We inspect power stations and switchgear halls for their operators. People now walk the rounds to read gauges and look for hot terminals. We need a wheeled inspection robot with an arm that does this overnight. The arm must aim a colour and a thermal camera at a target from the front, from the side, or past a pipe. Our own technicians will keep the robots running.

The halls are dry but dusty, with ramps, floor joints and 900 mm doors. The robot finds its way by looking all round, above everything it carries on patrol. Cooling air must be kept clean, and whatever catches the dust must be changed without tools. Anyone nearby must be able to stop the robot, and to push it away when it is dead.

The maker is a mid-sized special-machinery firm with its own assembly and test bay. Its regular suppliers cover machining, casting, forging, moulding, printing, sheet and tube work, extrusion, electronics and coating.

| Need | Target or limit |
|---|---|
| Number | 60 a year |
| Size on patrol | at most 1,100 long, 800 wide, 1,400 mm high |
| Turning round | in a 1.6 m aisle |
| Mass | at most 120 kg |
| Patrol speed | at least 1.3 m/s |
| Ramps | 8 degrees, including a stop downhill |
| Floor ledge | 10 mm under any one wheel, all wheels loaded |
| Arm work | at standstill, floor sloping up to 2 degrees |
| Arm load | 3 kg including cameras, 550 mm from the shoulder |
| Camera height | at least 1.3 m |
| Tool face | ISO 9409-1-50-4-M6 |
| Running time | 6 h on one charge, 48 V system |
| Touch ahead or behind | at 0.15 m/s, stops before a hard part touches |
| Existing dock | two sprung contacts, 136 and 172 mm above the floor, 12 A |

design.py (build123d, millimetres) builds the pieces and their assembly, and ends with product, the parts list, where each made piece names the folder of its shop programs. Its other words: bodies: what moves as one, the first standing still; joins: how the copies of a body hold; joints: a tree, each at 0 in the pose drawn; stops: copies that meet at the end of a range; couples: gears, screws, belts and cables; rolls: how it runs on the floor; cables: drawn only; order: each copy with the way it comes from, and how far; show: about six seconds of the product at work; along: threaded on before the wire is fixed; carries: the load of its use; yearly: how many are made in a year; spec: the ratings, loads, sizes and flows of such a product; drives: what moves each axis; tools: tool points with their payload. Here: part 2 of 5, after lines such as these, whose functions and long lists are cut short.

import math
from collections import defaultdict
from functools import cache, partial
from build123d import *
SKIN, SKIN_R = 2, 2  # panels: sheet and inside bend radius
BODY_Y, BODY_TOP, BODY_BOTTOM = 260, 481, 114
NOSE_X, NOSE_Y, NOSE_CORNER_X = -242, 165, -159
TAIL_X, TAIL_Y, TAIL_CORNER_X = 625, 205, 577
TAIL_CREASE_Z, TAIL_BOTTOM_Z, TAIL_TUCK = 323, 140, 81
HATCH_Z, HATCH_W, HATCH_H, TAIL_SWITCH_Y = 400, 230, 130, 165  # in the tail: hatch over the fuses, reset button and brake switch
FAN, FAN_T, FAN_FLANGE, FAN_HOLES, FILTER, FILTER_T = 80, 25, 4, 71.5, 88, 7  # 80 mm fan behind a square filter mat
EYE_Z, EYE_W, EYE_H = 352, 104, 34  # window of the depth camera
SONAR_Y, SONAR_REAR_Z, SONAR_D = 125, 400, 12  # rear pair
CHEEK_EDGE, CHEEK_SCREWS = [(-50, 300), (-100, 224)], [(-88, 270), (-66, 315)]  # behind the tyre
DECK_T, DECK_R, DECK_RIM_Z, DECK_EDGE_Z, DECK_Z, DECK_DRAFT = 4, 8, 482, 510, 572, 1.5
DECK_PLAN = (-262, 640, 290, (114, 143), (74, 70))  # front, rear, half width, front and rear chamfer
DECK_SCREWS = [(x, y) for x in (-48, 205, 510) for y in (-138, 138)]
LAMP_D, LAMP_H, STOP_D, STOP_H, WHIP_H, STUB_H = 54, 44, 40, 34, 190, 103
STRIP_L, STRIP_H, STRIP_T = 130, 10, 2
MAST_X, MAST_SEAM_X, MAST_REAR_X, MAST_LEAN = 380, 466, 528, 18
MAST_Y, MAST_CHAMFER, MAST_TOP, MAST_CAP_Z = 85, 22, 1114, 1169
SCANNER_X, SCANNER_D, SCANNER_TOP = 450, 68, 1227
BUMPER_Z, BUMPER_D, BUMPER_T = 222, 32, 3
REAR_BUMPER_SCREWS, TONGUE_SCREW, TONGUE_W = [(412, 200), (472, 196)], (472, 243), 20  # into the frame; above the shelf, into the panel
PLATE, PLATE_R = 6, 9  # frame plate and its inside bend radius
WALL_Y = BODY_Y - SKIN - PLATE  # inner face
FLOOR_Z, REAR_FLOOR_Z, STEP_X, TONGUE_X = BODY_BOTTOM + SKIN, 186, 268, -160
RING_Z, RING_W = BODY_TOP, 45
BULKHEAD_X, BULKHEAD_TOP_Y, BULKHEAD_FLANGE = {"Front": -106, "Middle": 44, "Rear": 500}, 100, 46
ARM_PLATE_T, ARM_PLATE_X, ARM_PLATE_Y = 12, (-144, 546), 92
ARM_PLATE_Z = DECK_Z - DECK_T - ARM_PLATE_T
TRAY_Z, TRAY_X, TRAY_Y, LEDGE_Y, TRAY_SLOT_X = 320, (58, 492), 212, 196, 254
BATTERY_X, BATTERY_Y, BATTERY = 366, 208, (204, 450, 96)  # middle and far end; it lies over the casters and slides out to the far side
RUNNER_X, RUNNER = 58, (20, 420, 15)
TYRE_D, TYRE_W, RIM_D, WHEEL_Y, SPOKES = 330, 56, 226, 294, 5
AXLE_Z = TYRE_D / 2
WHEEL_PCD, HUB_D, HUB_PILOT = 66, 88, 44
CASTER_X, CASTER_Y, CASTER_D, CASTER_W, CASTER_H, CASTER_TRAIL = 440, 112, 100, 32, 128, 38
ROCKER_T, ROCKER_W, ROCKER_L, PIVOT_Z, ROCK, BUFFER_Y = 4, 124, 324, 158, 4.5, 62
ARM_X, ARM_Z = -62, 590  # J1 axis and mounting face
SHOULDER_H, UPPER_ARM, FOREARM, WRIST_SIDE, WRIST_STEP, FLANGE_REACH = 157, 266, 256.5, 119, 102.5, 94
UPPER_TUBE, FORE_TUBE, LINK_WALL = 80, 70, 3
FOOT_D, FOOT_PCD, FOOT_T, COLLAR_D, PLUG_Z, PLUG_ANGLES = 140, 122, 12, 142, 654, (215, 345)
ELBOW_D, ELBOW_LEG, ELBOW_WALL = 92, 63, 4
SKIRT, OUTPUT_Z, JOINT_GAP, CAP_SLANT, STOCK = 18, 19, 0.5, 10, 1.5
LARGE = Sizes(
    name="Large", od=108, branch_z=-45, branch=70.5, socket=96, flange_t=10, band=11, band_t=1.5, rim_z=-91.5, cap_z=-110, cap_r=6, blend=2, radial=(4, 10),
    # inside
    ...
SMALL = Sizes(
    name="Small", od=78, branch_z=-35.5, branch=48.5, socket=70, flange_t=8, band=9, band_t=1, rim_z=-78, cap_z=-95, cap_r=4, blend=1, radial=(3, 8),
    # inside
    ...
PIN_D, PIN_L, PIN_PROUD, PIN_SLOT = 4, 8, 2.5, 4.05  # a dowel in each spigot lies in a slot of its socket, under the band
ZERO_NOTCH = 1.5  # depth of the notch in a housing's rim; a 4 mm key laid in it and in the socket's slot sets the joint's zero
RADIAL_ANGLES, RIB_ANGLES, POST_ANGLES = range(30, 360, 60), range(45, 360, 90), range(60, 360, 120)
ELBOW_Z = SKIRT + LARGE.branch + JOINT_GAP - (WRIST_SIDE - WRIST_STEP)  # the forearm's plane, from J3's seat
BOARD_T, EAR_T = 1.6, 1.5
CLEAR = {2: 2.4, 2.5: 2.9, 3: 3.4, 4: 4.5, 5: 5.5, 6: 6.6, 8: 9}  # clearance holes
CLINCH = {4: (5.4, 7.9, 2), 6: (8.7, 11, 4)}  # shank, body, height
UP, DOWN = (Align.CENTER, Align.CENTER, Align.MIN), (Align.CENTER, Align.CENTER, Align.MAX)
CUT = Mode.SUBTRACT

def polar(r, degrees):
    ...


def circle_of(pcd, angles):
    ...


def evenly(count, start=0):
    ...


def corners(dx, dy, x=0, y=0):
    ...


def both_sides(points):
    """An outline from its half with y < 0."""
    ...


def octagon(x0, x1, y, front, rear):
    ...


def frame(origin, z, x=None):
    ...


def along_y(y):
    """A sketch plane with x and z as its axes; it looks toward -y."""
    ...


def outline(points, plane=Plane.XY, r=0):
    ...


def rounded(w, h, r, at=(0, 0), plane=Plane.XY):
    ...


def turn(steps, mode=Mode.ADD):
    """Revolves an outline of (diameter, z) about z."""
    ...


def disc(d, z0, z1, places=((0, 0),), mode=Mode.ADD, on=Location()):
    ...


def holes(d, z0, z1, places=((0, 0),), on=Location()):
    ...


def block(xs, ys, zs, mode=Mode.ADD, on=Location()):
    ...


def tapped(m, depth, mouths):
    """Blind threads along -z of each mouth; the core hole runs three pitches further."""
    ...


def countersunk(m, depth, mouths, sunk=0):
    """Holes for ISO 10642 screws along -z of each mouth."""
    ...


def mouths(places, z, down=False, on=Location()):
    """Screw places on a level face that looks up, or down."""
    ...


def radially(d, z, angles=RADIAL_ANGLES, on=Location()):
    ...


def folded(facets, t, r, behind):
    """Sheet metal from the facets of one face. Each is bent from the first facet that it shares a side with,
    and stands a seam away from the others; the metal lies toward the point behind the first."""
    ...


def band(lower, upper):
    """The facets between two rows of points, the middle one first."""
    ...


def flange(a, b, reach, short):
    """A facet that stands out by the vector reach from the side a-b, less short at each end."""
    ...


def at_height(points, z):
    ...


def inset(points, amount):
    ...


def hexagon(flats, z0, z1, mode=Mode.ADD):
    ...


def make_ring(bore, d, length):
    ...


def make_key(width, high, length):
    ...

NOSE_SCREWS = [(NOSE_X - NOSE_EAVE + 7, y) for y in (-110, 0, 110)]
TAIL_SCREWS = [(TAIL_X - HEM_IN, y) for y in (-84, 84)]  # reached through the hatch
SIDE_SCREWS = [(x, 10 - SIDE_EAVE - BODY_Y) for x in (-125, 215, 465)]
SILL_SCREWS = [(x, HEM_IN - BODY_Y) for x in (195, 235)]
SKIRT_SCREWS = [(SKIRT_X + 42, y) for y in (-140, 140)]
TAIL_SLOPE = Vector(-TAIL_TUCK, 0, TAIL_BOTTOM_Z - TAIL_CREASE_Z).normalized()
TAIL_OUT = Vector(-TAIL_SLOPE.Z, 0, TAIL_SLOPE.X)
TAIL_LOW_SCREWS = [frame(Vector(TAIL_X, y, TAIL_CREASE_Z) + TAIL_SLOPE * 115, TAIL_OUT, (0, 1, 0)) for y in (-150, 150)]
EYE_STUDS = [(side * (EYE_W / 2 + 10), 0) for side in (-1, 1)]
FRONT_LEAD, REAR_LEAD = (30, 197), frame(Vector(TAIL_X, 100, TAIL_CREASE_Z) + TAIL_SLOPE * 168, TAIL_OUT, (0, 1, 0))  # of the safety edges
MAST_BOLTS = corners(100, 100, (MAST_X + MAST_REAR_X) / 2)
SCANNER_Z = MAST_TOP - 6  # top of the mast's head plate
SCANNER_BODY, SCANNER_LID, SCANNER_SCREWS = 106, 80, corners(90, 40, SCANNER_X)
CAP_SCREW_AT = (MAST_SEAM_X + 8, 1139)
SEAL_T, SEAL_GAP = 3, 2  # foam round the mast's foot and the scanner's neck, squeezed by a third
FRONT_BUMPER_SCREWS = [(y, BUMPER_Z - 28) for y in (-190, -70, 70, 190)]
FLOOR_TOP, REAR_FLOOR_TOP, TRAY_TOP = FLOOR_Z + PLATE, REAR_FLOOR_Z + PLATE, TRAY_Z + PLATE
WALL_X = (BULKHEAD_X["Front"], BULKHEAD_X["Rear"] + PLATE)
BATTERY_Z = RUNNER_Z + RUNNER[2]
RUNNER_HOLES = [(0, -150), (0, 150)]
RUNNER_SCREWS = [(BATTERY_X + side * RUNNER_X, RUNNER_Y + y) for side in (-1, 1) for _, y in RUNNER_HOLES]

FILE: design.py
BATTERY_END = frame((BATTERY_X, BATTERY_Y, BATTERY_Z + BATTERY[2] / 2), (0, 1, 0), (-1, 0, 0))  # its second axis is z
BATTERY_SCREWS = [(side * (BATTERY[0] / 2 + 15), 0) for side in (-1, 1)]
PIVOT_SCREWS, BUFFERS = corners(80, 40, CASTER_X), [(CASTER_X, side * BUFFER_Y) for side in (-1, 1)]
TRAY_SCREWS = [(x, side * (TRAY_Y + LEDGE_Y) / 2) for x in (76, TRAY_SLOT_X, 478) for side in (-1, 1)]
GEARBOX_SCREWS, HOUSING_SPIGOT, HOUSING_PILOT = corners(65, 65), 64, 7  # the spigot passes the wall and centres the gearbox
BULKHEAD_SCREWS = {"Front": [(-132, y) for y in (-42, -18, 18, 42)], "Middle": [(18, y) for y in (-75, 0, 75)], "Rear": [(532, y) for y in (-75, 0, 75)]}
REAR_LEAD_X = 532

# Electrical units: x, y, floor; length, width, height; cooling fins. Each has a flange at both ends.
UNITS = {
    "Arm controller": ((150, -100, TRAY_TOP), (150, 180, 75), 0),
    "Computer": ((150, 100, TRAY_TOP), (150, 180, 60), 14),
    "Wheel drive": ((332, -115, TRAY_TOP), (90, 150, 40), 0),
    "Converter 24 V": ((332, 126, TRAY_TOP), (90, 44, 30), 5),
    "Converter 12 V": ((332, 176, TRAY_TOP), (90, 44, 30), 5),
    "Router": ((184, 104, FLOOR_TOP), (80, 110, 30), 0),
    "Braking resistor": ((184, -156, FLOOR_TOP), (80, 60, 30), 6),
    "Arm braking resistor": ((184, -90, FLOOR_TOP), (80, 60, 30), 6),
    "Charge diodes": ((120, -20, FLOOR_TOP), (60, 70, 30), 5),
}
POWER_BOARD_AT, POWER_BOARD, POWER_BOARD_POST = (332, 34), (104, 124), 10
POWER_BOARD_HOLES = corners(POWER_BOARD[0] - 12, POWER_BOARD[1] - 12)
POWER_PLUGS = {"supply": (40, -34), "24 V": (40, 4), "12 V": (40, 34), "near fan": (-22, -54), "lamp": (0, -54), "rear sonars": (22, -54), "button": (-45, -34), "strips": (-45, -14),
               "front sonars": (-45, 8), "CAN": (-45, 32), "far fan": (-20, 54)}
# Two mounting rails, each with its frame, length and screws: one on the tray, and one on a bracket that looks out of the tail.
BRACKET_X, BRACKET_Y, BRACKET_H = 555, 82, 40
RAILS = {"Rail": (Pos(445, 0, TRAY_TOP), 340, [(0, y) for y in (-160, 0, 160)]), "Tail rail": (frame((BRACKET_X, 0, HATCH_Z), (1, 0, 0), (0, 0, -1)), 160, [(0, -60), (0, 60)])}
RAIL_BRACKET_SCREWS, RAIL_BRACKET_Z = [(0, side * (BRACKET_Y + 13)) for side in (-1, 1)], WALL_X[1] - BRACKET_X
MODULES = {  # y, width, height
    "Contactor": ([-70, -22], 45, 90), "Safety relay": ([30], 22.5, 110), "Edge evaluator": ([60], 22.5, 95), "Network switch": ([110], 44, 95),
    "Main breaker": ([-45], 36, 72), "Fuse block": ([10], 70, 66), "Minus block": ([61], 30, 60),
}
TAIL_MODULES, MODULE_L, MODULE_NOSE = ("Main breaker", "Fuse block", "Minus block"), 84, 46


def rail_of(module):
    return "Tail rail" if module in TAIL_MODULES else "Rail"


def unit_screws(name):
    (x, y, _), (length, width, _), _ = UNITS[name]
    return corners(length + 12, width - 16, x, y)


def screws_on(level):
    return [p for name, (at, _, _) in UNITS.items() if at[2] == level for p in unit_screws(name)]


def mirrored(points):
    return [(x, side * y) for x, y in points for side in (1, -1)]


def window(xs, ys, plane, t=PLATE, r=15):
    extrude(rounded(xs[1] - xs[0], ys[1] - ys[0], r, (sum(xs) / 2, sum(ys) / 2), plane), t, both=True, mode=CUT)


@cache
def make_floor():
    """Steps up over the casters and ends in a flange for the rear panel."""
    y, tail_y = WALL_Y, 195
    inner = Vector(TAIL_X, 0, TAIL_CREASE_Z) - TAIL_OUT * SKIN
    tail_x = (inner + TAIL_SLOPE * ((REAR_FLOOR_Z - inner.Z) / TAIL_SLOPE.Z)).X
    front = at_height(both_sides([(TONGUE_X, -165), (WALL_X[0], -215), (WALL_X[0], -y), (STEP_X, -y)]), FLOOR_Z)
    riser = [(STEP_X, *p) for p in ((-y, FLOOR_Z), (y, FLOOR_Z), (y, REAR_FLOOR_Z), (-y, REAR_FLOOR_Z))]
    rear = at_height(both_sides([(STEP_X, -y), (WALL_X[1], -y), (WALL_X[1], -tail_y), (tail_x, -tail_y)]), REAR_FLOOR_Z)
    with BuildPart() as floor:
        add(folded([front, riser, rear, flange(*rear[3:5], TAIL_SLOPE * -54, 0)], PLATE, PLATE_R, (0, 0, 400)))
        holes(4, FLOOR_Z, FLOOR_TOP, SKIRT_SCREWS + mirrored(SILL_SCREWS) + screws_on(FLOOR_TOP))
        holes(5, REAR_FLOOR_Z, REAR_FLOOR_TOP, RUNNER_SCREWS)
        holes(8, REAR_FLOOR_Z, REAR_FLOOR_TOP, BUFFERS)
        holes(CLEAR[8], REAR_FLOOR_Z, REAR_FLOOR_TOP, PIVOT_SCREWS)
        holes(12, REAR_FLOOR_Z, REAR_FLOOR_TOP, [(REAR_LEAD_X, REAR_LEAD.position.Y)])
        for at in TAIL_LOW_SCREWS:
            holes(4, -SKIN - PLATE, -SKIN, on=at)
    return floor.part


@cache
def make_wall():
    """Stands on y = 0."""
    (x0, x1), low, bay = WALL_X, FLOOR_Z + 3, (BULKHEAD_X["Middle"] + 10, BULKHEAD_X["Rear"] - 14)
    edge = [(x0, low), (STEP_X + 4, low), (STEP_X + 4, REAR_FLOOR_Z - 6), (x1, REAR_FLOOR_Z - 6), (x1, RING_Z), (bay[1], RING_Z), (bay[1], TRAY_Z + 16), (bay[0], TRAY_Z + 16), (bay[0], RING_Z), (x0, RING_Z)]
    with BuildPart() as wall:
        extrude(outline(edge, Plane.XZ, r=3), PLATE)
        window((x0 + 16, bay[0] - 30), (345, RING_Z - 24), Plane.XZ)
        window((190, BULKHEAD_X["Rear"] - 7), (BATTERY_Z - 1.5, TRAY_Z - 10), Plane.XZ, r=12)  # the battery's way out
        axle = Plane.XZ.location * Pos(0, AXLE_Z)
        holes(HOUSING_SPIGOT + 0.6, 0, PLATE, on=axle)
        holes(CLEAR[6], 0, PLATE, GEARBOX_SCREWS, axle)
        holes(5, 0, PLATE, REAR_BUMPER_SCREWS, Plane.XZ.location)
        holes(4, 0, PLATE, CHEEK_SCREWS, Plane.XZ.location)
    return wall.part


@cache
def make_bulkhead(which):
    """Carries the arm plate on a flange that points away from the tray."""
    way = 1 if which == "Rear" else -1
    x, low = BULKHEAD_X[which] + (PLATE if way < 0 else 0), REAR_FLOOR_TOP if which == "Rear" else FLOOR_TOP
    ring_y = BODY_Y - RING_W - 1
    half = [(-WALL_Y, low), (-WALL_Y, RING_Z), (-ring_y, RING_Z), (-BULKHEAD_TOP_Y, ARM_PLATE_Z - 36), (-BULKHEAD_TOP_Y, ARM_PLATE_Z)]
    face = [(x, y, z) for y, z in (*half, *((-y, z) for y, z in reversed(half)))]
    plane = Plane.YZ.offset(x)
    with BuildPart() as bulkhead:
        add(folded([face, flange(*face[4:6], (way * BULKHEAD_FLANGE, 0, 0), 0)], PLATE, PLATE_R, (x + way, 0, 0)))
        window((-210, 210), (low + 36 if which != "Front" else BUMPER_Z + 14, RING_Z - 20 if which != "Rear" else HATCH_Z - BRACKET_H / 2), plane, r=40)
        holes(CLINCH[6][0], ARM_PLATE_Z - PLATE, ARM_PLATE_Z, BULKHEAD_SCREWS[which])
        if which == "Front":
            window((-200, 200), (low + 14, BUMPER_Z - 46), plane)
            holes(5, -PLATE, 0, FRONT_BUMPER_SCREWS, plane.location)
        if which == "Rear":
            window((-150, 150), (HATCH_Z + BRACKET_H / 2, RING_Z - 1), plane, r=20)
            holes(4, RAIL_BRACKET_Z - PLATE, RAIL_BRACKET_Z, RAIL_BRACKET_SCREWS, RAILS["Tail rail"][0])
    return bulkhead.part


BODY_PLAN = octagon(NOSE_X, TAIL_X, BODY_Y, (NOSE_CORNER_X - NOSE_X, BODY_Y - NOSE_Y), (TAIL_X - TAIL_CORNER_X, BODY_Y - TAIL_Y))


@cache
def make_top_ring():
    """Takes the panels' screws, and closes the deck's overhang from below."""
    with BuildPart() as ring:
        extrude(outline(inset(octagon(*DECK_PLAN), DECK_T + 1), Plane.XY.offset(RING_Z), r=DECK_R), PLATE)
        extrude(outline(inset(BODY_PLAN, RING_W), Plane.XY.offset(RING_Z), r=10), PLATE, mode=CUT)
        holes(4, RING_Z, RING_Z + PLATE, NOSE_SCREWS + TAIL_SCREWS + mirrored(SIDE_SCREWS))
    return ring.part


@cache
def make_ledge():
    """Lies along the wall at y = 0, with its top at z = 0."""
    with BuildPart() as ledge:
        block((BULKHEAD_X["Middle"] + PLATE + 8, BULKHEAD_X["Rear"] - 8), (0, WALL_Y - LEDGE_Y), (-PLATE, 0))
        holes(4, -PLATE, 0, [(x, WALL_Y - y) for x, y in TRAY_SCREWS if y > 0])
    return ledge.part


@cache
def make_arm_plate():
    (x0, x1), y, top = ARM_PLATE_X, ARM_PLATE_Y, ARM_PLATE_Z + ARM_PLATE_T
    edge = [(x0, -44), (x0 + y - 44, -y)]
    for x, ear_y in DECK_SCREWS[::2]:
        edge += [(x - 20, -y), (x - 11, ear_y - 11), (x + 11, ear_y - 11), (x + 20, -y)]
    with BuildPart() as plate:
        extrude(outline(both_sides([*edge, (x1, -y)]), Plane.XY.offset(ARM_PLATE_Z), r=4), ARM_PLATE_T)
        for xs in ((60, 185), (225, 355)):
            window(xs, (-62, 62), Plane.XY.offset(ARM_PLATE_Z), ARM_PLATE_T)
        holes(60, ARM_PLATE_Z, top, [(ARM_X, 0), ((MAST_X + MAST_REAR_X) / 2, 0)])
        holes(8, ARM_PLATE_Z, top, MAST_BOLTS)
        holes(8, ARM_PLATE_Z, top, FOOT_BOLTS, Pos(ARM_X, 0))
        holes(6, ARM_PLATE_Z, top, FOOT_DOWELS, Pos(ARM_X, 0))
        holes(5, ARM_PLATE_Z, top, DECK_SCREWS)
        countersunk(6, ARM_PLATE_T, mouths(sum(BULKHEAD_SCREWS.values(), []), top), sunk=0.2)
    return plate.part


PEDESTAL_H = ARM_Z - ARM_PLATE_Z - ARM_PLATE_T


@cache
def make_pedestal():
    with BuildPart() as pedestal:
        turn([(100, 0), (FOOT_D - 1, 0), (FOOT_D, 0.5), (FOOT_D, PEDESTAL_H - 0.5), (FOOT_D - 1, PEDESTAL_H), (100, PEDESTAL_H)])
        holes(CLEAR[8], 0, PEDESTAL_H, FOOT_BOLTS)
        holes(6.2, 0, PEDESTAL_H, FOOT_DOWELS)
    return pedestal.part


PAD_T, PAD_GAP, PAD = 6, 4.2, (160, 50)  # squeezed by 30%
BATTERY_STOP_Y = BATTERY_Y - BATTERY[1] - PAD_GAP


@cache
def make_battery_tray():
    """A channel with lips over the battery, a stop at its near end, and two tabs for the battery's ears."""
    half, near, low, top = BATTERY[0] / 2 + 1 + SKIN, BATTERY_STOP_Y - SKIN, REAR_FLOOR_TOP, BATTERY_Z + BATTERY[2] + 1 + SKIN
    base = [(BATTERY_X + x, y, low) for x, y in ((-half, near), (half, near), (half, BATTERY_Y), (-half, BATTERY_Y))]
    facets = [base, flange(*base[:2], (0, 0, RUNNER[2] + PAD[1] + 12), 16)]
    for side in (-1, 1):
        wall = [(BATTERY_X + side * half, y, z) for y, z in ((near + 6, low), (BATTERY_Y - SKIN, low), (BATTERY_Y - SKIN, top), (near + 6, top))]
        facets += [wall, flange(*wall[2:], (-side * 16, 0, 0), 8), flange(*wall[1:3], (side * 22, 0, 0), 34)]
    with BuildPart() as tray:
        add(folded(facets, SKIN, SKIN_R, (BATTERY_X, 0, 400)))
        holes(CLEAR[5], low, low + SKIN, RUNNER_SCREWS)
        holes(16, low, low + SKIN, PIVOT_SCREWS[:2] + BUFFERS)
        holes(CLINCH[6][0], -SKIN, 0, BATTERY_SCREWS, BATTERY_END)
    return tray.part


@cache
def make_runner():
    with BuildPart() as runner:
        Box(*RUNNER, align=UP)
        countersunk(5, RUNNER[2], mouths(RUNNER_HOLES, RUNNER[2]), sunk=1)
    return runner.part


@cache
def make_battery_pad():
    with BuildPart() as pad:
        Box(*PAD, PAD_T, align=UP)
    return pad.part


@cache
def make_rail_bracket():
    """A hat on the rear bulkhead; its crown lies at z = 0."""
    half = [(BRACKET_Y + 22, RAIL_BRACKET_Z + SKIN), (BRACKET_Y, RAIL_BRACKET_Z + SKIN), (BRACKET_Y, 0)]
    rows = [[*((x, -y, z) for y, z in half), *((x, y, z) for y, z in reversed(half))] for x in (-BRACKET_H / 2, BRACKET_H / 2)]
    with BuildPart() as bracket:
        add(folded(band(*rows), SKIN, SKIN_R, (0, 0, -20)))
        holes(CLEAR[4], RAIL_BRACKET_Z, RAIL_BRACKET_Z + SKIN, RAIL_BRACKET_SCREWS)
        holes(CLINCH[4][0], -SKIN, 0, RAILS["Tail rail"][2])
    return bracket.part


@cache
def make_tray():
    with BuildPart() as tray:
        extrude(rounded(TRAY_X[1] - TRAY_X[0], 2 * TRAY_Y, 6, (sum(TRAY_X) / 2, 0), Plane.XY.offset(TRAY_Z)), PLATE)
        window((TRAY_SLOT_X - 14, TRAY_SLOT_X + 14), (-170, 170), Plane.XY.offset(TRAY_Z), r=12)
        for y in (-100, 100):
            window((100, 200), (y - 70, y + 70), Plane.XY.offset(TRAY_Z))
        holes(CLEAR[4], TRAY_Z, TRAY_TOP, TRAY_SCREWS)
        holes(4, TRAY_Z, TRAY_TOP, screws_on(TRAY_TOP))
        holes(4, -PLATE, 0, RAILS["Rail"][2], RAILS["Rail"][0])
        holes(3, TRAY_Z, TRAY_TOP, POWER_BOARD_HOLES, Pos(*POWER_BOARD_AT))
    return tray.part


# ---------------------------------------------------------------- wheel drives
# z is the axle and points outward from the wall's inner face
WHEEL_BEARING, BEARING_Z, SEAL_AT = (25, 52, 15), (0, 25), 42
HUB_Z, RIM_Z, CLAMP_T, HUB_END, SHAFT_END = 40, (58, 66), 5, 72, 98
HUB_FLANGE_T = 7  # the flange runs clear of the bearing housing over the axle's end float
JOURNAL = WHEEL_BEARING[0] + 0.01  # k6, ground
HUB_WASHER = (17, 40, 6)  # DIN 7349
CIRCLIP_GROOVE, CIRCLIP_SLOT, CIRCLIP_T = 55, 2.15, 2  # DIN 472; it shuts the bearings in, and the shaft floats in the gearbox's hollow output
GEARBOX, GEARBOX_TOP, WHEEL_RATIO, SERVO, SERVO_L = 80, 115, 30, 60, 150
KEYS = {"Gearbox key": ((6, 6, 40), -34, 10 - 3.5), "Hub key": ((8, 7, 25), 56, 12.5 - 4)}  # sizes, middle, floor of the keyway
WHEEL_SCREWS, SERVO_SCREWS = circle_of(WHEEL_PCD, evenly(SPOKES)), circle_of(70, evenly(4, 45))
ON_GEARBOX = frame((0, GEARBOX_TOP, -GEARBOX / 2), (0, 1, 0), (0, 0, -1))  # the servo's face, z up
TYRE_Z, OUTPUT_END = WHEEL_Y - WALL_Y, 3 - GEARBOX
COUPLING_SCREW = radially(26, -18, [180])[0]  # in the servo's frame


def key_place(name):
    _, middle, floor = KEYS[name]
    return frame((floor, 0, middle), (1, 0, 0), (0, 0, 1))


@cache
def make_bearing_housing():
    bore, spigot, start, end = WHEEL_BEARING[1] - 0.01, HOUSING_SPIGOT - 0.03, -HOUSING_PILOT, SEAL_AT + 7.5
    with BuildPart() as housing:
        turn([(bore + 1, start), (spigot - 1, start), (spigot, start + 0.5), (spigot, PLATE), (108, PLATE), (108, PLATE + 8), (66, PLATE + 8), (66, end - 1), (64, end), (bore + 1, end), (bore, end - 0.5),
              (bore, SEAL_AT), (46, SEAL_AT), (46, HUB_Z), (bore, HUB_Z), (bore, start + 0.5)])
        holes(CIRCLIP_GROOVE, -CIRCLIP_SLOT, 0)
        holes(CLEAR[6], PLATE, PLATE + 8, GEARBOX_SCREWS)
    return housing.part


@cache
def make_circlip():
    outer = CIRCLIP_GROOVE / 2
    with BuildPart() as ring:
        disc(CIRCLIP_GROOVE, 0, CIRCLIP_T)
        holes(CIRCLIP_GROOVE - 7.5, 0, CIRCLIP_T, [(0, -0.9)])
        disc(6.6, 0, CIRCLIP_T, [(side * 6.5, 4.3 - outer) for side in (-1, 1)])
        holes(2.5, 0, CIRCLIP_T, [(side * 6.5, 4.3 - outer) for side in (-1, 1)])
        block((-3.8, 3.8), (-outer, 0), (0, CIRCLIP_T), CUT)
    return ring.part


@cache
def make_wheel_shaft():
    relief = HUB_END - 1
    with BuildPart() as shaft:
        turn([(0, -62), (18.98, -62), (19.98, -61.5), (19.98, -4), (31, -4), (31, 0), (JOURNAL, 0), (JOURNAL, HUB_Z - 0.5), (24.97, HUB_Z - 0.5), (24.97, relief - 0.5), (23.97, relief),
              (13, relief), (13, relief + 3), (16, relief + 3), (16, SHAFT_END - 1.5), (13, SHAFT_END), (0, SHAFT_END)])  # M16
        for name, (sizes, _, _) in KEYS.items():
            add(make_key(*sizes).moved(key_place(name)), mode=CUT)
    return shaft.part


SPACER_L = BEARING_Z[1] - WHEEL_BEARING[2]


def make_outer_spacer():
    return make_ring(46, WHEEL_BEARING[1] - 0.1, SPACER_L)


def make_inner_spacer():
    return make_ring(WHEEL_BEARING[0] + 0.1, 31, SPACER_L)


@cache
def make_hub():
    flange_z = RIM_Z[0] - HUB_FLANGE_T
    with BuildPart() as hub:
        turn([(26, HUB_Z), (32, HUB_Z), (32, HUB_Z + 0.5), (35, HUB_Z + 2), (35, flange_z), (HUB_D, flange_z), (HUB_D, RIM_Z[0]), (HUB_PILOT - 0.1, RIM_Z[0]), (HUB_PILOT - 0.1, HUB_END - 1), (HUB_PILOT - 2.1, HUB_END),
              (26, HUB_END), (25, HUB_END - 0.5), (25, HUB_Z + 0.5)])
        block((0, 15.8), (-4, 4), (HUB_Z, HUB_END), CUT)  # DIN 6885 keyway, 8 wide
        holes(6, flange_z, RIM_Z[0], WHEEL_SCREWS)
    return hub.part


@cache
def make_clamp_disc():
    with BuildPart() as clamp:
        disc(HUB_D + 4, RIM_Z[1], RIM_Z[1] + CLAMP_T)
        holes(HUB_PILOT + 0.4, RIM_Z[1], HUB_END)
        countersunk(6, CLAMP_T, mouths(WHEEL_SCREWS, RIM_Z[1] + CLAMP_T))
    return clamp.part


@cache
def make_shaft_seal():
    with BuildPart() as seal:
        turn([(38, 0), (52, 0), (52, 7), (48, 7), (48, 2), (39, 2), (39, 6.5), (38, 6.5), (35, 5), (38, 2)])
    return seal.part


@cache
def make_rim():
    half, well = 20, RIM_D - 22
    with BuildPart() as rim:
        turn([(HUB_PILOT, RIM_Z[0]), (well + 2, RIM_Z[0] - 4), (well + 2, RIM_Z[1] - 3), (100, RIM_Z[1]), (HUB_PILOT, RIM_Z[1])])
        disc(HUB_D + 4, RIM_Z[0] - 4, RIM_Z[0], mode=CUT)
        for at in circle_of(well, evenly(SPOKES, 180 / SPOKES)):
            with Locations((*at, RIM_Z[0] - 4)):
                Cone(48, 53, 12, align=UP, mode=CUT)
        turn([(well + 4, TYRE_Z - half - 3), (RIM_D, TYRE_Z - half - 3), (RIM_D, TYRE_Z - half), (well + 12, TYRE_Z - half), (well + 12, TYRE_Z + half), (RIM_D, TYRE_Z + half), (RIM_D, TYRE_Z + half + 2),
              (RIM_D - 3, TYRE_Z + half + 4), (well + 6, TYRE_Z + half + 4), (well, TYRE_Z + half), (well, RIM_Z[0] - 6), (well + 4, RIM_Z[0] - 8)])
        holes(CLEAR[6], RIM_Z[0] - 4, RIM_Z[1], WHEEL_SCREWS)
    return rim.part


def make_wheel_disc():
    """Shuts the wheel behind its spokes."""
    return make_ring(HUB_D + 4, RIM_D - 18, 2)


@cache
def make_tyre():
    r, seat, bead, shoulder = TYRE_D / 2, RIM_D / 2 - 5, RIM_D / 2, TYRE_D / 2 - 9
    with BuildPart() as tyre:
        with BuildSketch(Plane.XZ):
            with BuildLine(Plane.XY.shift_origin((0, TYRE_Z, 0))):
                Polyline((bead, 20), (seat, 20), (seat, -20), (bead, -20))
                ThreePointArc((bead, -20), (bead + 22, -TYRE_W / 2), (shoulder, -22))
                ThreePointArc((shoulder, -22), (r, 0), (shoulder, 22))
                ThreePointArc((shoulder, 22), (bead + 22, TYRE_W / 2), (bead, 20))
            make_face()
            with Locations((r, TYRE_Z - 9), (r, TYRE_Z + 9)):
                Rectangle(8, 2.5, mode=CUT)  # tread
        revolve(axis=Axis.Z)
    return tyre.part


@cache
def make_gearbox_case():
    with BuildPart() as case:
        extrude(rounded(GEARBOX, GEARBOX, 5), -GEARBOX)
        disc(GEARBOX - 2, GEARBOX / 2 - GEARBOX_TOP, -12, on=ON_GEARBOX)
        extrude(rounded(SERVO + 2, SERVO + 2, 3, plane=Plane(ON_GEARBOX)), -12)
        turn([(0, 0), (HOUSING_SPIGOT + 1, 0), (HOUSING_SPIGOT, -0.5), (HOUSING_SPIGOT, -HOUSING_PILOT - 1), (0, -HOUSING_PILOT - 1)], CUT)
        holes(32.4, -GEARBOX, 0)
        holes(60.4, -56.4, -45.1)
        holes(8, 0, 30, on=ON_GEARBOX * COUPLING_SCREW)  # for the key
        holes(6, -14, 0, GEARBOX_SCREWS)
        holes(10.4, -GEARBOX_TOP, 0, on=ON_GEARBOX)
        holes(28.4, -36.4, 0, on=ON_GEARBOX)
        holes(50, -3.5, 0, on=ON_GEARBOX)
        holes(5, -12, 0, SERVO_SCREWS, ON_GEARBOX)
    return case.part


@cache
def make_gearbox_output():
    with BuildPart() as output:
        turn([(21, -8), (32, -8), (32, -45.3), (60, -45.3), (60, -56), (32, -56), (32, OUTPUT_END), (20, OUTPUT_END), (20, -8.5)])  # with its crown wheel
        block((0, 12.8), (-3, 3), (-GEARBOX, 0), CUT)
    return output.part


@cache
def make_gearbox_input():
    """In the servo's frame."""
    with BuildPart() as coupling:
        turn([(14, -5), (28, -5), (28, -36), (10, -36), (10, 16.4 - GEARBOX_TOP), (0, 16.4 - GEARBOX_TOP), (0, -32), (14, -32)])
        block((0, 9.3), (-2.5, 2.5), (-32, 0), CUT)
        holes(5, -8, 2, on=COUPLING_SCREW)
    return coupling.part


@cache
def make_servo_case():
    """60 mm face: pilot 50, four holes on 70, shaft 14."""
    with BuildPart() as case:
        extrude(rounded(SERVO, SERVO, 3), 8)
        extrude(outline(octagon(-SERVO / 2, SERVO / 2, SERVO / 2, (17, 17), (17, 17))), SERVO_L)
        disc(49.95, -3, 0)
        block((SERVO / 2, SERVO / 2 + 10), (-12, 12), (SERVO_L - 26, SERVO_L))  # plug
        holes(14.4, -3, 10)
        holes(34.4, 10, 80.4)
        holes(CLEAR[5], 0, 8, SERVO_SCREWS)
    return case.part


@cache
def make_servo_rotor():
    with BuildPart() as rotor:
        turn([(0, -30), (14, -30), (14, 10.4), (34, 10.4), (34, 80), (0, 80)])
        block((0, 9), (-2.5, 2.5), (-28, -8))
    return rotor.part


# ---------------------------------------------------------------- casters and their rocker
CASTER_BOLTS = [p for side in (-1, 1) for p in corners(80, 60, 0, side * CASTER_Y)]  # from the pivot
CASTER_PLATE_T, CASTER_AXLE = 3, frame((CASTER_TRAIL, 0, CASTER_D / 2 - CASTER_H), (0, 1, 0))
BLOCK_L, PIVOT_D = ROCKER_W - 2 * ROCKER_T - 2.8, 16
BUFFER_D, BUFFER_H, BUFFER_STUD, BUFFER_GAP = 30, 40, 20, 6  # the gap to the rocker is set by the stud and its nut
ALONG_PIVOT = frame((0, 0, PIVOT_Z), (1, 0, 0), (0, 1, 0))


@cache
def make_rocker():
    x, y = ROCKER_W / 2, ROCKER_L / 2
    web = at_height(both_sides([(-x, -y), (x, -y)]), CASTER_H)
    cheeks = [[(side * x, *p) for p in ((-y, CASTER_H), (y, CASTER_H), (y, CASTER_H + 26), (24, PIVOT_Z + 20), (-24, PIVOT_Z + 20), (-y, CASTER_H + 26))] for side in (-1, 1)]
    with BuildPart() as rocker:
        add(folded([web, *cheeks], ROCKER_T, ROCKER_T, (0, 0, PIVOT_Z)))
        holes(CLEAR[8], CASTER_H, CASTER_H + ROCKER_T, CASTER_BOLTS)
        holes(PIVOT_D, -x, 0, on=ALONG_PIVOT)
        holes(12.2, 0, x, on=ALONG_PIVOT)
    return rocker.part


@cache
def make_pivot_block():
    with BuildPart() as piece:
        block((-BLOCK_L / 2, BLOCK_L / 2), (-30, 30), (PIVOT_Z - 18, REAR_FLOOR_Z))
        holes(18, -BLOCK_L / 2, BLOCK_L / 2, on=ALONG_PIVOT)
        tapped(8, 18, mouths(corners(80, 40), REAR_FLOOR_Z))
    return piece.part


@cache
def make_bush():
    with BuildPart() as bush:
        turn([(PIVOT_D + 0.04, 1), (24, 1), (24, 0), (18.08, 0), (18.08, -15.2), (17.4, -16), (PIVOT_D + 0.04, -16)])
    return bush.part


@cache
def make_pivot_screw():
    """ISO 7379; its shoulder ends at z = 0."""
    length = ROCKER_W - ROCKER_T
    with BuildPart() as screw:
        turn([(0, -18), (10, -18), (12, -17), (12, 0), (PIVOT_D - 0.02, 0), (PIVOT_D - 0.02, length), (24, length), (24, length + 11), (0, length + 11)])
        hexagon(8, length + 5, length + 11, CUT)
    return screw.part


@cache
def make_buffer():
    with BuildPart() as buffer:
        turn([(0, BUFFER_STUD), (8, BUFFER_STUD), (8, 0), (BUFFER_D, 0), (BUFFER_D, -BUFFER_H), (0, -BUFFER_H)])
    return buffer.part


@cache
def make_caster_plate():
    """Top plate 100 x 85 with holes 80 x 60."""
    with BuildPart() as plate:
        extrude(rounded(100, 85, 7.5), -CASTER_PLATE_T)
        holes(CLEAR[8], -CASTER_PLATE_T, 0, corners(80, 60))
        turn([(0, -CASTER_PLATE_T), (46, -CASTER_PLATE_T), (59, -7.5), (12, -7.5), (12, -15.7), (18, -15.7), (12, -18.7), (0, -18.7)])  # upper race and king pin
    return plate.part

@cache
def make_caster_fork():
    top, half, t = -13, 22, 2.5
    with BuildPart() as fork:
        with BuildSketch(Plane.YZ):
            with Locations((0, top - CASTER_H)):
                RectangleRounded(2 * (half + t), 2 * CASTER_H, 2.5 * t)
                RectangleRounded(2 * half, 2 * (CASTER_H - t), 1.5 * t, mode=CUT)
        extrude(amount=CASTER_D, both=True)
        with BuildSketch(Plane.XZ):
            with Locations((CASTER_TRAIL, CASTER_D / 2 - CASTER_H)):
                Circle(13)
            with Locations((0, top - 5)):
                Rectangle(64, 10)
            make_hull()
        extrude(amount=CASTER_D, both=True, mode=Mode.INTERSECT)
        turn([(0, top), (64, top), (59, top + 5), (0, top + 5)])  # lower race
        holes(12.2, top - t, 0)
        disc(10, -half - 9, half + 9, on=CASTER_AXLE)
        for side in (-1, 1):
            disc(17, side * (half + t), side * (half + 8), on=CASTER_AXLE)
    return fork.part


@cache
def make_caster_wheel():
    """About its own axle."""
    half = CASTER_W / 2
    with BuildPart() as wheel:
        disc(CASTER_D, -half, half)
        fillet(wheel.edges().filter_by(GeomType.CIRCLE), 5)
        for side in (-1, 1):
            holes(76, side * (half - 1), side * half)
            holes(66, side * 6, side * half)
        disc(22, -21.8, 21.8)
        holes(10.2, -22, 22)
    return wheel.part


# ---------------------------------------------------------------- electrical units
UNIT_FLANGE = 2


@cache
def make_unit(name):
    """A case with two flanges; a strip of sockets lies along its rear edge."""
    _, (length, width, high), fins = UNITS[name]
    with BuildPart() as unit:
        extrude(rounded(length, width, 3), high)
        extrude(rounded(length + 24, width, 3), UNIT_FLANGE)
        holes(CLEAR[4], 0, UNIT_FLANGE, corners(length + 12, width - 16))
        for k in range(fins):
            y = width * ((k + 1) / (fins + 1) - 0.5)
            block((-length / 2, length / 2 - 26), (y - 2, y + 2), (high - 10, high), CUT)
        block((length / 2 - 20, length / 2 - 4), (6 - width / 2, width / 2 - 6), (high, high + 6))
    return unit.part


EAR_PLATE, BATTERY_PLUGS = 3, {"load": (92, 28, 17), "charge": (92, -28, 17)}  # the plugs look forward


@cache
def make_battery():
    """Its far end, with ears, handle and plugs, lies at z = 0."""
    width, length, high = BATTERY
    with BuildPart() as battery:
        extrude(rounded(width, high, 4), -length)
        chamfer(battery.edges().group_by(Axis.Z)[0], 3)
        extrude(rounded(width + 46, 30, 5), EAR_PLATE)
        holes(CLEAR[6], 0, EAR_PLATE, BATTERY_SCREWS)
        for x, y, z in BATTERY_PLUGS.values():
            block((x - 34, x), (y - 12, y + 12), (0, z + 11))
        disc(12, 0, 30, [(-54, 0), (54, 0)])  # handle
        disc(14, -62, 62, [(0, 30)], on=Plane.YZ.location)
    return battery.part


@cache
def make_rail(name):
    """EN 60715, 35 x 7.5."""
    _, length, screws = RAILS[name]
    half = [(-17.5, 7.5), (-17.5, 6.5), (-13.5, 6.5), (-13.5, 0), (13.5, 0), (13.5, 6.5), (17.5, 6.5), (17.5, 7.5), (12.5, 7.5), (12.5, 1), (-12.5, 1), (-12.5, 7.5)]
    with BuildPart() as rail:
        extrude(outline(half, Plane.XZ), length / 2, both=True)
        holes(CLEAR[4], 0, 1, screws)
    return rail.part


@cache
def make_module(name):
    """Clips on a rail; its terminals lie at the two shoulders."""
    (_, width, high), x, nose = MODULES[name], MODULE_L / 2, MODULE_NOSE / 2
    with BuildPart() as module:
        extrude(outline([(-x, 4), (x, 4), (x, high - 22), (nose, high - 22), (nose, high), (-nose, high), (-nose, high - 22), (-x, high - 22)], Plane.XZ), width / 2, both=True)
        block((-17.5, 17.5), (-width, width), (6.5, 7.5), CUT)
        block((-15.5, 15.5), (-width, width), (0, 6.5), CUT)
        if name == "Main breaker":
            block((-10, -3), (3 - width / 2, width / 2 - 3), (high, high + 9))  # lever
    return module.part


@cache
def make_power_board():
    with BuildPart() as board:
        extrude(rounded(*POWER_BOARD, 3), BOARD_T)
        holes(3.2, 0, BOARD_T, POWER_BOARD_HOLES)
    return board.part


# ---------------------------------------------------------------- fittings; each stands on its panel at z = 0
def barrel(d, length, steps, bore=0):
    """A threaded barrel under the panel and an outline above it."""
    with BuildPart() as fitting:
        turn([(bore, -length), (d, -length), (d, 0), *steps, (bore, steps[-1][1])])
    return fitting.part


def dome(d, z0, z1, r):
    with BuildPart() as piece:
        disc(d, z0, z1)
        fillet(piece.edges().group_by(Axis.Z)[-1], r)
    return piece.part


@cache
def make_stop_body():
    with BuildPart() as body:
        add(barrel(22, 14, [(29.5, 0), (29.5, 9), (27, 11), (18, 11), (18, STOP_H - 12)]))
        block((-7, 7), (-7.5, 7.5), (-44, -14))  # the contacts
    return body.part


def make_stop_head():
    return dome(STOP_D, STOP_H - 12, STOP_H, 8)


def make_lamp_base():
    return barrel(22, 14, [(LAMP_D, 0), (LAMP_D, 10)])


def make_lamp_dome():
    return dome(LAMP_D - 2, 10, LAMP_H, 22)


def make_whip_aerial():
    return barrel(8, 12, [(16, 0), (16, 4), (10, 6), (10, 30), (3, 38), (3, WHIP_H - 6), (5, WHIP_H - 5), (5, WHIP_H)])


def make_stub_aerial():
    return barrel(12, 12, [(46, 0), (46, 8), (40, 11), (14, 13), (9, 24), (8, STUB_H - 2), (5, STUB_H)])


def make_cable_bush():
    with BuildPart() as bush:
        turn([(6, 1.5), (16, 1.5), (16, 0), (12.4, 0), (12.4, -PLATE), (11, -PLATE - 1.5), (6, -PLATE - 1.5)])
    return bush.part


def make_grommet():
    with BuildPart() as grommet:
        turn([(3, 1.5), (9, 1.5), (9, 0), (6, 0), (6, -SKIN), (9, -SKIN), (9, -SKIN - 1.5), (3, -SKIN - 1.5)])
    return grommet.part


SOCKET_FACE, SOCKET_TAIL, EDGE_PLUG_L, EDGE_PLUG_THREAD = 3, 12, 43, 6.5  # M8 connector, IEC 61076-2-104
EDGE_PLUG_AT = REAR_LEAD * Pos(0, 0, SOCKET_FACE - EDGE_PLUG_THREAD)


@cache
def make_edge_socket():
    with BuildPart() as socket:
        add(barrel(10, SOCKET_TAIL, [(13, 0), (13, SOCKET_FACE)]))
        holes(8, SOCKET_FACE - 7, SOCKET_FACE)
    return socket.part


@cache
def make_edge_plug():
    with BuildPart() as plug:
        turn([(0, 0), (8, 0), (8, EDGE_PLUG_THREAD), (10, EDGE_PLUG_THREAD), (10, 11), (12.5, 12), (12.5, EDGE_PLUG_L - 6), (8, EDGE_PLUG_L), (0, EDGE_PLUG_L)])
    return plug.part


def make_sonar():
    return barrel(SONAR_D, 22, [(16, 0), (16, 1), (14, 2)])


def make_push_button():
    return barrel(22, 26, [(28, 0), (28, 1.5), (26, 2.5), (18, 2.5), (18, 3.5)])


@cache
def make_brake_switch():
    with BuildPart() as switch:
        add(barrel(22, 26, [(30, 0), (30, 7), (27, 9), (19, 9), (19, 8)]))
        block((-1, 1), (-4, 4), (-8, 8), CUT)  # for the key
    return switch.part


@cache
def make_charging_socket():
    with BuildPart() as socket:
        disc(22, -26, 0)
        extrude(rounded(34, 34, 6, (0, 2)), 9)  # flap
        chamfer(socket.faces().sort_by(Axis.Z)[-1].edges(), 1.5)
        extrude(rounded(10, 10, 3, (0, -16), Plane.XY.offset(4)), 3)
    return socket.part


@cache
def make_gland(d, cable, length):
    flats = max(d, cable + 2) + 4
    with BuildPart() as gland:
        add(barrel(d, 9, [(flats - 1, 0), (flats - 1, 8), (flats + 2, 9), (flats + 2, length - 4), (flats - 3, length)]))
        hexagon(flats, 0, 5)
        holes(min(cable, d - 5), -9, length)
        holes(cable, 6, length)
    return gland.part


PLUG_L = 34


def make_foot_plug(tail):
    return barrel(16, 8, [(20, 0), (20, 4), (17, 4), (17, 10), (21, 10), (21, PLUG_L - 10), (tail + 6, PLUG_L)])


GUIDE_W, GUIDE_BORE, GUIDE_OFF = 20, 30, 26  # a collar round a link's tube, with a ring that the hose slides through
GUIDE_Z = {LARGE: 50, SMALL: 74}  # along the tube


def guide_ring(j):
    return Pos(0, link_tube(j)[0] / 2 + GUIDE_OFF, GUIDE_W / 2)


GUIDE_NECK, GUIDE_SLIT = 22, 1.6  # a screw across the slit neck draws the collar shut


def guide_screw(j):
    return frame((GUIDE_NECK / 2, link_tube(j)[0] / 2 + 5.5, GUIDE_W / 2), (1, 0, 0))


@cache
def make_hose_guide(j):
    d, ring = link_tube(j)[0], guide_ring(j)
    with BuildPart() as guide:
        disc(GUIDE_BORE + 8, -GUIDE_W / 2, GUIDE_W / 2, on=ring)
        block((-GUIDE_NECK / 2, GUIDE_NECK / 2), (0, d / 2 + GUIDE_OFF), (0, GUIDE_W))
        disc(d + 4, 0, GUIDE_W)
        holes(GUIDE_BORE, -GUIDE_W / 2, GUIDE_W / 2, on=ring)
        fillet([edge for edge in guide.edges().filter_by(GeomType.CIRCLE) if abs(edge.radius - GUIDE_BORE / 2) < 0.01], 3)
        holes(d, 0, GUIDE_W)
        block((-GUIDE_SLIT / 2, GUIDE_SLIT / 2), (0, d / 2 + GUIDE_OFF), (0, GUIDE_W), CUT)
        holes(4, -GUIDE_NECK, 0, on=guide_screw(j))
        holes(CLEAR[4], -GUIDE_NECK / 2, 0, on=guide_screw(j))
    return guide.part


@cache
def make_light_strip():
    with BuildPart() as strip:
        extrude(rounded(STRIP_L, STRIP_H, 2), STRIP_T)
    return strip.part


@cache
def make_depth_camera():
    with BuildPart() as camera:
        extrude(rounded(EYE_W - 0.6, EYE_H - 0.6, 6), -28)
        extrude(rounded(EYE_W + 32, 20, 5, plane=Plane.XY.offset(-SKIN)), -3)
        holes(CLEAR[3], -SKIN - 3, 0, EYE_STUDS)
        holes(12, -0.6, 0, [(x, 0) for x in (-36, -8, 14, 36)])
    return camera.part


@cache
def make_fan_frame():
    with BuildPart() as case:
        for z in (0, FAN_T - FAN_FLANGE):
            extrude(rounded(FAN, FAN, 3.5, plane=Plane.XY.offset(z)), FAN_FLANGE)
        disc(FAN - 0.4, 0, FAN_T)
        holes(FAN - 3.6, 0, FAN_T)
        disc(35, 0, 3)
        disc(3, 3, 15)
        block((-FAN / 2 + 1, FAN / 2 - 1), (-2, 2), (0, 3))
        block((-2, 2), (-FAN / 2 + 1, FAN / 2 - 1), (0, 3))
        holes(CLEAR[4], 0, FAN_T, corners(FAN_HOLES, FAN_HOLES))
    return case.part


@cache
def make_fan_rotor():
    with BuildPart() as rotor:
        with PolarLocations(27, 7):
            Box(24, 24, 1.2, rotation=(42, 0, 0))
        disc(FAN - 6, -10, 10, mode=Mode.INTERSECT)
        disc(35, -10.6, 10)
        holes(3.1, -10.6, 1.2)
    return rotor.part


SCANNER_NECK = MAST_CAP_Z - 3 - SEAL_GAP


@cache
def make_scanner_body():
    with BuildPart() as body:
        extrude(rounded(SCANNER_BODY, SCANNER_BODY, 10, (SCANNER_X, 0), Plane.XY.offset(SCANNER_Z)), SCANNER_NECK - SCANNER_Z)
        disc(SCANNER_LID, SCANNER_NECK, MAST_CAP_Z + 4, [(SCANNER_X, 0)])
        holes(CLEAR[4], SCANNER_Z, SCANNER_NECK, SCANNER_SCREWS)
        holes(8.5, SCANNER_Z + 6, SCANNER_NECK, SCANNER_SCREWS)
        for side in (-1, 1):
            holes(4, 0, 9 * side, [CAP_SCREW_AT], along_y(side * SCANNER_BODY / 2).location)
    return body.part


def make_scanner_window():
    return barrel(SCANNER_D - 6, 1, [(SCANNER_D, SCANNER_TOP - MAST_CAP_Z - 11)], SCANNER_D - 12)


def make_scanner_lid():
    return dome(SCANNER_LID, 0, 6, 3)


# ---------------------------------------------------------------- arm: sockets, housings and links
def branch_mouth(j):
    """The socket of a housing's branch: z points into it."""
    return frame((j.branch, 0, j.branch_z), (-1, 0, 0), (0, 0, 1))


def rim_plane(j):
    """The slanted joint between housing and cap; it looks toward the cap."""
    slant = math.radians(CAP_SLANT)
    return Plane((0, 0, j.rim_z), x_dir=(math.cos(slant), 0, -math.sin(slant)), z_dir=(-math.sin(slant), 0, -math.cos(slant)))


def radial_z(j):
    return JOINT_GAP + j.flange_t / 2


def rebate_d(j):
    return j.od - 2 * j.band_t


def radial_screws(j, on):
    return radially(rebate_d(j) - 0.4, radial_z(j), on=on)


def slot_depth(j):
    return radial_z(j) + PIN_D / 2 + 0.5


def cut_socket(j, on=Location()):
    """A bore for a flange, a rebate for the band, and under it a slot for the dowel and six sunk holes."""
    deep = j.flange_t + JOINT_GAP
    with BuildPart() as room:
        turn([(0, 0), (j.socket + 1, 0), (j.socket, 0.5), (j.socket, deep), (0, deep)])
        turn([(rebate_d(j), 0), (j.od + 4, 0), (j.od + 4, j.band), (rebate_d(j), j.band)])
    add(room.part.moved(on), mode=CUT)
    block((j.socket / 2 - 2, j.od / 2), (-PIN_SLOT / 2, PIN_SLOT / 2), (0, slot_depth(j)), CUT, on)
    countersunk(j.radial[0], j.band_t + 5, [at * Rot(0, 0, 45) for at in radially(rebate_d(j), radial_z(j), on=on)], sunk=0.2)


def spigot_pin(j, z):
    """The inner end of a spigot's dowel."""
    return radially(j.socket + 2 * (PIN_PROUD - PIN_L), z, [0])[0]


def tap_spigot(j, z):
    tapped(j.radial[0], j.radial[1] - 2, radially(j.socket, z))
    holes(PIN_D, 0, PIN_L, on=spigot_pin(j, z))
    holes(PIN_D - 0.2, -1, 0, on=spigot_pin(j, z))


def housing_tee(j):
    """The outside as cast, with stock on its three mouths."""
    with BuildPart() as tee:
        disc(j.od, j.cap_z, SKIRT + STOCK)
        split(bisect_by=rim_plane(j).offset(STOCK), keep=Keep.BOTTOM)
        disc(j.od - 1, -STOCK, j.branch, on=branch_mouth(j))
        fillet(tee.edges().filter_by(GeomType.BSPLINE), j.blend)
    return tee.part


@cache
def housing_casting(j):
    """An outer wall, a sleeve for reducer and motor, and four ribs between them."""
    with BuildPart() as casting:
        add(housing_tee(j))
        add(front_core(j), mode=CUT)
        add(rear_core(j), mode=CUT)
    return casting.part


def front_core(j):
    """The rooms for reducer and stator, as cast."""
    with BuildPart() as core:
        turn([(0, SKIRT + 40), (j.socket - 2, SKIRT + 40), (j.socket - 2, STOCK + 1), (j.socket - 4, STOCK), (j.stator - 3, STOCK), (j.stator - 3, j.sleeve_z - STOCK), (0, j.sleeve_z - STOCK)])
    return core.part


def rear_core(j):
    """The room for brake and boards, and the pockets between the ribs, no deeper than the foundry's shell can fill."""
    inner, end_z = j.od - 2 * j.wall, j.sleeve_z - STOCK
    with BuildPart() as core:
        with BuildSketch(Plane.XY.offset(j.pocket_z)) as pockets:
            Circle(inner / 2)
            Circle(j.sleeve / 2, mode=CUT)
            with PolarLocations(j.od / 2 - 10, len(RIB_ANGLES), RIB_ANGLES[0]):
                Rectangle(24, j.rib, mode=CUT)
            fillet(pockets.vertices(), 2)
        extrude(amount=end_z - j.pocket_z)
        fillet(core.edges().group_by(Axis.Z)[-1], 1)
        disc(inner, j.cap_z - 40, end_z)
    return core.part.rotate(Axis.Z, 180)


def skirt_bore(j):
    return j.socket + 0.4


def passage_x(j):
    return j.sleeve / 2 + 1


def gear_screws(j):
    return circle_of(j.gear_pcd, evenly(j.gear_n, 180 / j.gear_n))


@cache
def make_housing(j):
    with BuildPart() as housing:
        add(housing_casting(j))
        split(bisect_by=rim_plane(j), keep=Keep.BOTTOM)
        block((-j.od, j.od), (-j.od, j.od), (SKIRT, SKIRT + 2 * STOCK), CUT)
        block((j.branch, j.od), (-j.od, j.od), (j.cap_z, SKIRT), CUT)
        spot = j.od - 2 * j.wall - 2
        turn([(0, SKIRT), (skirt_bore(j) + 1, SKIRT), (skirt_bore(j), SKIRT - 0.5), (skirt_bore(j), 0), (j.gear_body + 1, 0), (j.gear_body, -0.5), (j.gear_body, j.gear_z - 1),
              (j.stator + 1, j.gear_z - 1), (j.stator, j.gear_z - 1.5), (j.stator, j.sleeve_z + 0.5), (j.stator + 1, j.sleeve_z), (spot, j.sleeve_z), (spot, j.sleeve_z - 2 * STOCK), (0, j.sleeve_z - 2 * STOCK)], CUT)
        block((-j.od, 0), (-PIN_SLOT / 2, PIN_SLOT / 2), (SKIRT - ZERO_NOTCH, SKIRT), CUT)
        cut_socket(j, branch_mouth(j))
        holes(j.passage, 0, j.branch - passage_x(j), on=branch_mouth(j))  # the harness's way past the sleeve
        tapped(3, 10, mouths(gear_screws(j), 0))
        tapped(j.rear_screw[0], 3 * j.rear_screw[0], mouths(circle_of(j.rear_pcd, RIB_ANGLES), j.sleeve_z, down=True))
    return housing.part


def rear_z(j):
    return j.sleeve_z - j.rear_t


def reader_z(j):
    return rear_z(j) - EAR_T - j.posts[0]


def board_z(j):
    """The driver board's face toward the motor."""
    return reader_z(j) - BOARD_T - j.posts[1]


def cap_post_z(j):
    return board_z(j) - BOARD_T - j.posts[2]


@cache
def make_cap(j):
    inner, wall = j.od - 2 * j.wall, 2
    places = circle_of(j.post_pcd, POST_ANGLES)
    with BuildPart() as cap:
        disc(j.od, j.cap_z, j.rim_z + 20)
        fillet(cap.edges().group_by(Axis.Z)[0], j.cap_r)
        split(bisect_by=rim_plane(j), keep=Keep.TOP)
        with BuildPart(mode=Mode.ADD):  # a lip that centres it in the housing
            disc(inner - 1.2, j.cap_z + 4, j.rim_z + 20)
            split(bisect_by=rim_plane(j).offset(-2.5), keep=Keep.TOP)
        holes(inner - 4.2, j.cap_z + wall, j.rim_z + 20)
        disc(8, j.cap_z + wall, cap_post_z(j), places)
        countersunk(3, 10, mouths(places, j.cap_z, down=True))
        turn([(j.post_pcd - 12, j.cap_z), (j.post_pcd - 12, j.cap_z + 0.5), (j.post_pcd - 14, j.cap_z + 0.5), (j.post_pcd - 14, j.cap_z)], CUT)
    return cap.part


def band_bore(j):
    """Under the seat's size, so that the band grips."""
    return rebate_d(j) - 1.5


@cache
def make_band(j):
    with BuildPart() as ring:
        turn([(band_bore(j), 0), (j.od + 0.4, 0), (j.od + 0.4, j.band), (band_bore(j), j.band)])
    return ring.part


FOOT_H = SHOULDER_H + LARGE.branch_z - SKIRT - JOINT_GAP
FOOT_MOUTH = Pos(0, 0, FOOT_H) * Rot(180, 0, 0) * Rot(0, 0, 90)
FOOT_BOLTS, FOOT_DOWELS = circle_of(FOOT_PCD, evenly(4)), circle_of(FOOT_PCD, (45, 225))
FOOT_PLUGS = radially(LARGE.od - 1, PLUG_Z - ARM_Z, PLUG_ANGLES)


@cache
def make_foot():
    column = LARGE.od - 1
    with BuildPart() as foot:
        turn([(FOOT_D - 2, 0), (FOOT_D, 1), (FOOT_D, FOOT_T - 1), (FOOT_D - 2, FOOT_T), (column, FOOT_T), (column, FOOT_H), (LARGE.socket - 4, FOOT_H), (LARGE.socket - 4, 0)])
        cut_socket(LARGE, FOOT_MOUTH)
        holes(CLEAR[8], 0, FOOT_T, FOOT_BOLTS)
        holes(6, 0, FOOT_T, FOOT_DOWELS)
        for at in FOOT_PLUGS:
            holes(16, -12, 1, on=at)  # M16 x 1.5
    return foot.part


LINK_SEAT, LINK_PIN_L = 18, 6  # a link's end flange: how far it reaches into the tube, and the dowel that clocks it there


def link_collar(j):
    return 12 if j is LARGE else 3


def link_tube(j):
    """Outside, bored seat and length."""
    d, between = (UPPER_TUBE, UPPER_ARM - 2 * LARGE.branch) if j is LARGE else (FORE_TUBE, FOREARM - ELBOW_LEG - SMALL.branch)
    return d, d - 2 * LINK_WALL + 0.5, between - 2 * link_collar(j)


def link_pin(j, z):
    """The inner end of the dowel through tube and flange; the other end lies just under the tube's outside."""
    return radially(link_tube(j)[0] - 2 * LINK_PIN_L - 0.2, z, [j.link_pin_at])[0]


@cache
def make_link_flange(j):
    """Its spigot points up from z = 0 into a socket; the tube is bonded and pinned below the collar."""
    collar, top, d = link_collar(j), j.flange_t + JOINT_GAP - 0.1, j.socket - 0.05
    tube, seat, low = link_tube(j)[0], link_tube(j)[1] - 0.08, -collar - LINK_SEAT
    bore = min(seat - 7, j.socket - 2 * j.radial[1] - 4)
    with BuildPart() as piece:
        turn([(bore, top), (d - 1, top), (d, top - 0.5), (d, 0), (j.od - 1, 0), (j.od - 1, -collar / 3), (tube + 3, -collar), (seat, -collar), (seat, low + 0.5), (seat - 1, low), (seat - 7, low), (seat - 7, -collar - 3), (bore, -collar)])
        tap_spigot(j, radial_z(j))
        holes(PIN_D, -2, LINK_PIN_L, on=link_pin(j, -collar - LINK_SEAT / 2))
    return piece.part


@cache
def make_link_tube(j):
    d, seat, length = link_tube(j)
    end = [(seat + 1, 0), (seat, 0.5), (seat, LINK_SEAT + 1), (d - 2 * LINK_WALL, LINK_SEAT + 2)]
    with BuildPart() as tube:
        turn([(d, length), (d, 0), *end, *((across, length - z) for across, z in reversed(end))])
        for z in (LINK_SEAT / 2, length - LINK_SEAT / 2):
            holes(PIN_D, 0, LINK_PIN_L + 1, on=link_pin(j, z))
    return tube.part


ELBOW_MOUTH = Pos(0, 0, SKIRT + JOINT_GAP)
ELBOW_LEG_MOUTH = frame((ELBOW_LEG, 0, ELBOW_Z), (-1, 0, 0), (0, 0, 1))
ELBOW_SOCKET = ELBOW_LEG_MOUTH * Rot(0, 0, 180)  # its slot lies on the same side as that of J4


def elbow_body(d, mouth_d, shoulder_z, start_z):
    with BuildSketch(Plane.XZ) as half:
        with BuildLine():
            Polyline((0, ELBOW_Z + d / 2), (0, start_z), (mouth_d / 2, start_z), (mouth_d / 2, shoulder_z), (d / 2, shoulder_z + 10), (d / 2, ELBOW_Z))
            CenterArc((0, ELBOW_Z), d / 2, 0, 90)
        make_face()
    return half.sketch


@cache
def elbow_casting():
    mouth_z = SKIRT + JOINT_GAP
    inner = ELBOW_D - 2 * ELBOW_WALL
    with BuildPart() as casting:
        revolve(elbow_body(ELBOW_D, LARGE.od - 1, mouth_z + LARGE.band + 2, mouth_z - STOCK), Axis.Z)
        disc(SMALL.od - 1, -STOCK, ELBOW_LEG, on=ELBOW_LEG_MOUTH)
        fillet(casting.edges(Select.NEW), 1.5)
        revolve(elbow_body(inner, inner + 2, mouth_z + LARGE.band, mouth_z - STOCK), Axis.Z, mode=CUT)
        holes(SMALL.socket - 6, -STOCK, ELBOW_LEG, on=ELBOW_LEG_MOUTH)
    return casting.part


@cache
def make_elbow():
    with BuildPart() as elbow:
        add(elbow_casting())
        holes(LARGE.od + 2, -2 * STOCK, 0, on=ELBOW_MOUTH)
        holes(SMALL.od + 2, -2 * STOCK, 0, on=ELBOW_LEG_MOUTH)
        cut_socket(LARGE, ELBOW_MOUTH)
        cut_socket(SMALL, ELBOW_SOCKET)
    return elbow.part


TOOL_L = FLANGE_REACH + SMALL.branch_z - SKIRT - JOINT_GAP
TOOL_BOLTS, TOOL_DOWEL = circle_of(50, evenly(4, 45)), [polar(25, 0)]


@cache
def make_tool_flange():
    """ISO 9409-1-50-4-M6."""
    d = SMALL.od - 1
    with BuildPart() as piece:
        turn([(62, 0), (d, 0), (d, TOOL_L - 8), (d - 4, TOOL_L - 6), (63, TOOL_L - 6), (63, TOOL_L - 0.5), (62, TOOL_L), (32.5, TOOL_L), (31.5, TOOL_L - 0.5), (31.5, TOOL_L - 6), (0, TOOL_L - 6), (0, TOOL_L - 17), (62, TOOL_L - 17)])
        cut_socket(SMALL)
        tapped(6, 10, mouths(TOOL_BOLTS, TOOL_L))
        holes(6, TOOL_L - 8, TOOL_L, TOOL_DOWEL)
    return piece.part


TUBE_END_Z = OUTPUT_Z + 5  # the centre tube stops on a lip of the output flange


def tube_seat(j):
    return j.tube[0] + 0.04


def output_screws(j):
    return circle_of(j.out_pcd, evenly(8, 22.5))


def output_seat_z(j):
    return OUTPUT_Z + j.flange_t - j.out_screw[0] - 0.5


SEAL_Z, SEAL_CORD = 14.7, 2


def seal_groove_d(j):
    return j.socket - 3


def make_output_flange(j):
    d, top, lip_z, groove = j.socket - 0.05, OUTPUT_Z + j.flange_t, 11.7, seal_groove_d(j)
    mouth = j.out_pcd - 2 * j.out_screw[0] - 4
    with BuildPart() as piece:
        turn([(tube_seat(j) + 0.6, OUTPUT_Z), (tube_seat(j), OUTPUT_Z + 0.3), (tube_seat(j), TUBE_END_Z), (j.tube[1], TUBE_END_Z), (j.tube[1], TUBE_END_Z + 0.8), (j.tube[1] + 2, TUBE_END_Z + 1.8), (mouth, top),
              (d - 1, top), (d, top - 0.5), (d, SEAL_Z + 1.4), (groove, SEAL_Z + 1.4), (groove, SEAL_Z - 1.4), (d, SEAL_Z - 1.4),
              (d, lip_z + 0.4), (d - 0.8, lip_z), (d - 9, lip_z), (d - 9, OUTPUT_Z - 1.4), (j.out_d + 0.05, OUTPUT_Z - 1.4), (j.out_d + 0.05, OUTPUT_Z)])
        holes(CLEAR[j.out_screw[0]], OUTPUT_Z, top, output_screws(j))
        holes(1.5 * j.out_screw[0] + 1.5, output_seat_z(j), top, output_screws(j))
        tap_spigot(j, OUTPUT_Z + j.flange_t / 2)
    return piece.part


# ---------------------------------------------------------------- arm: where the joints lie
INTO = Pos(0, 0, -SKIRT - JOINT_GAP)  # from a socket's mouth to the seat of the joint that turns it
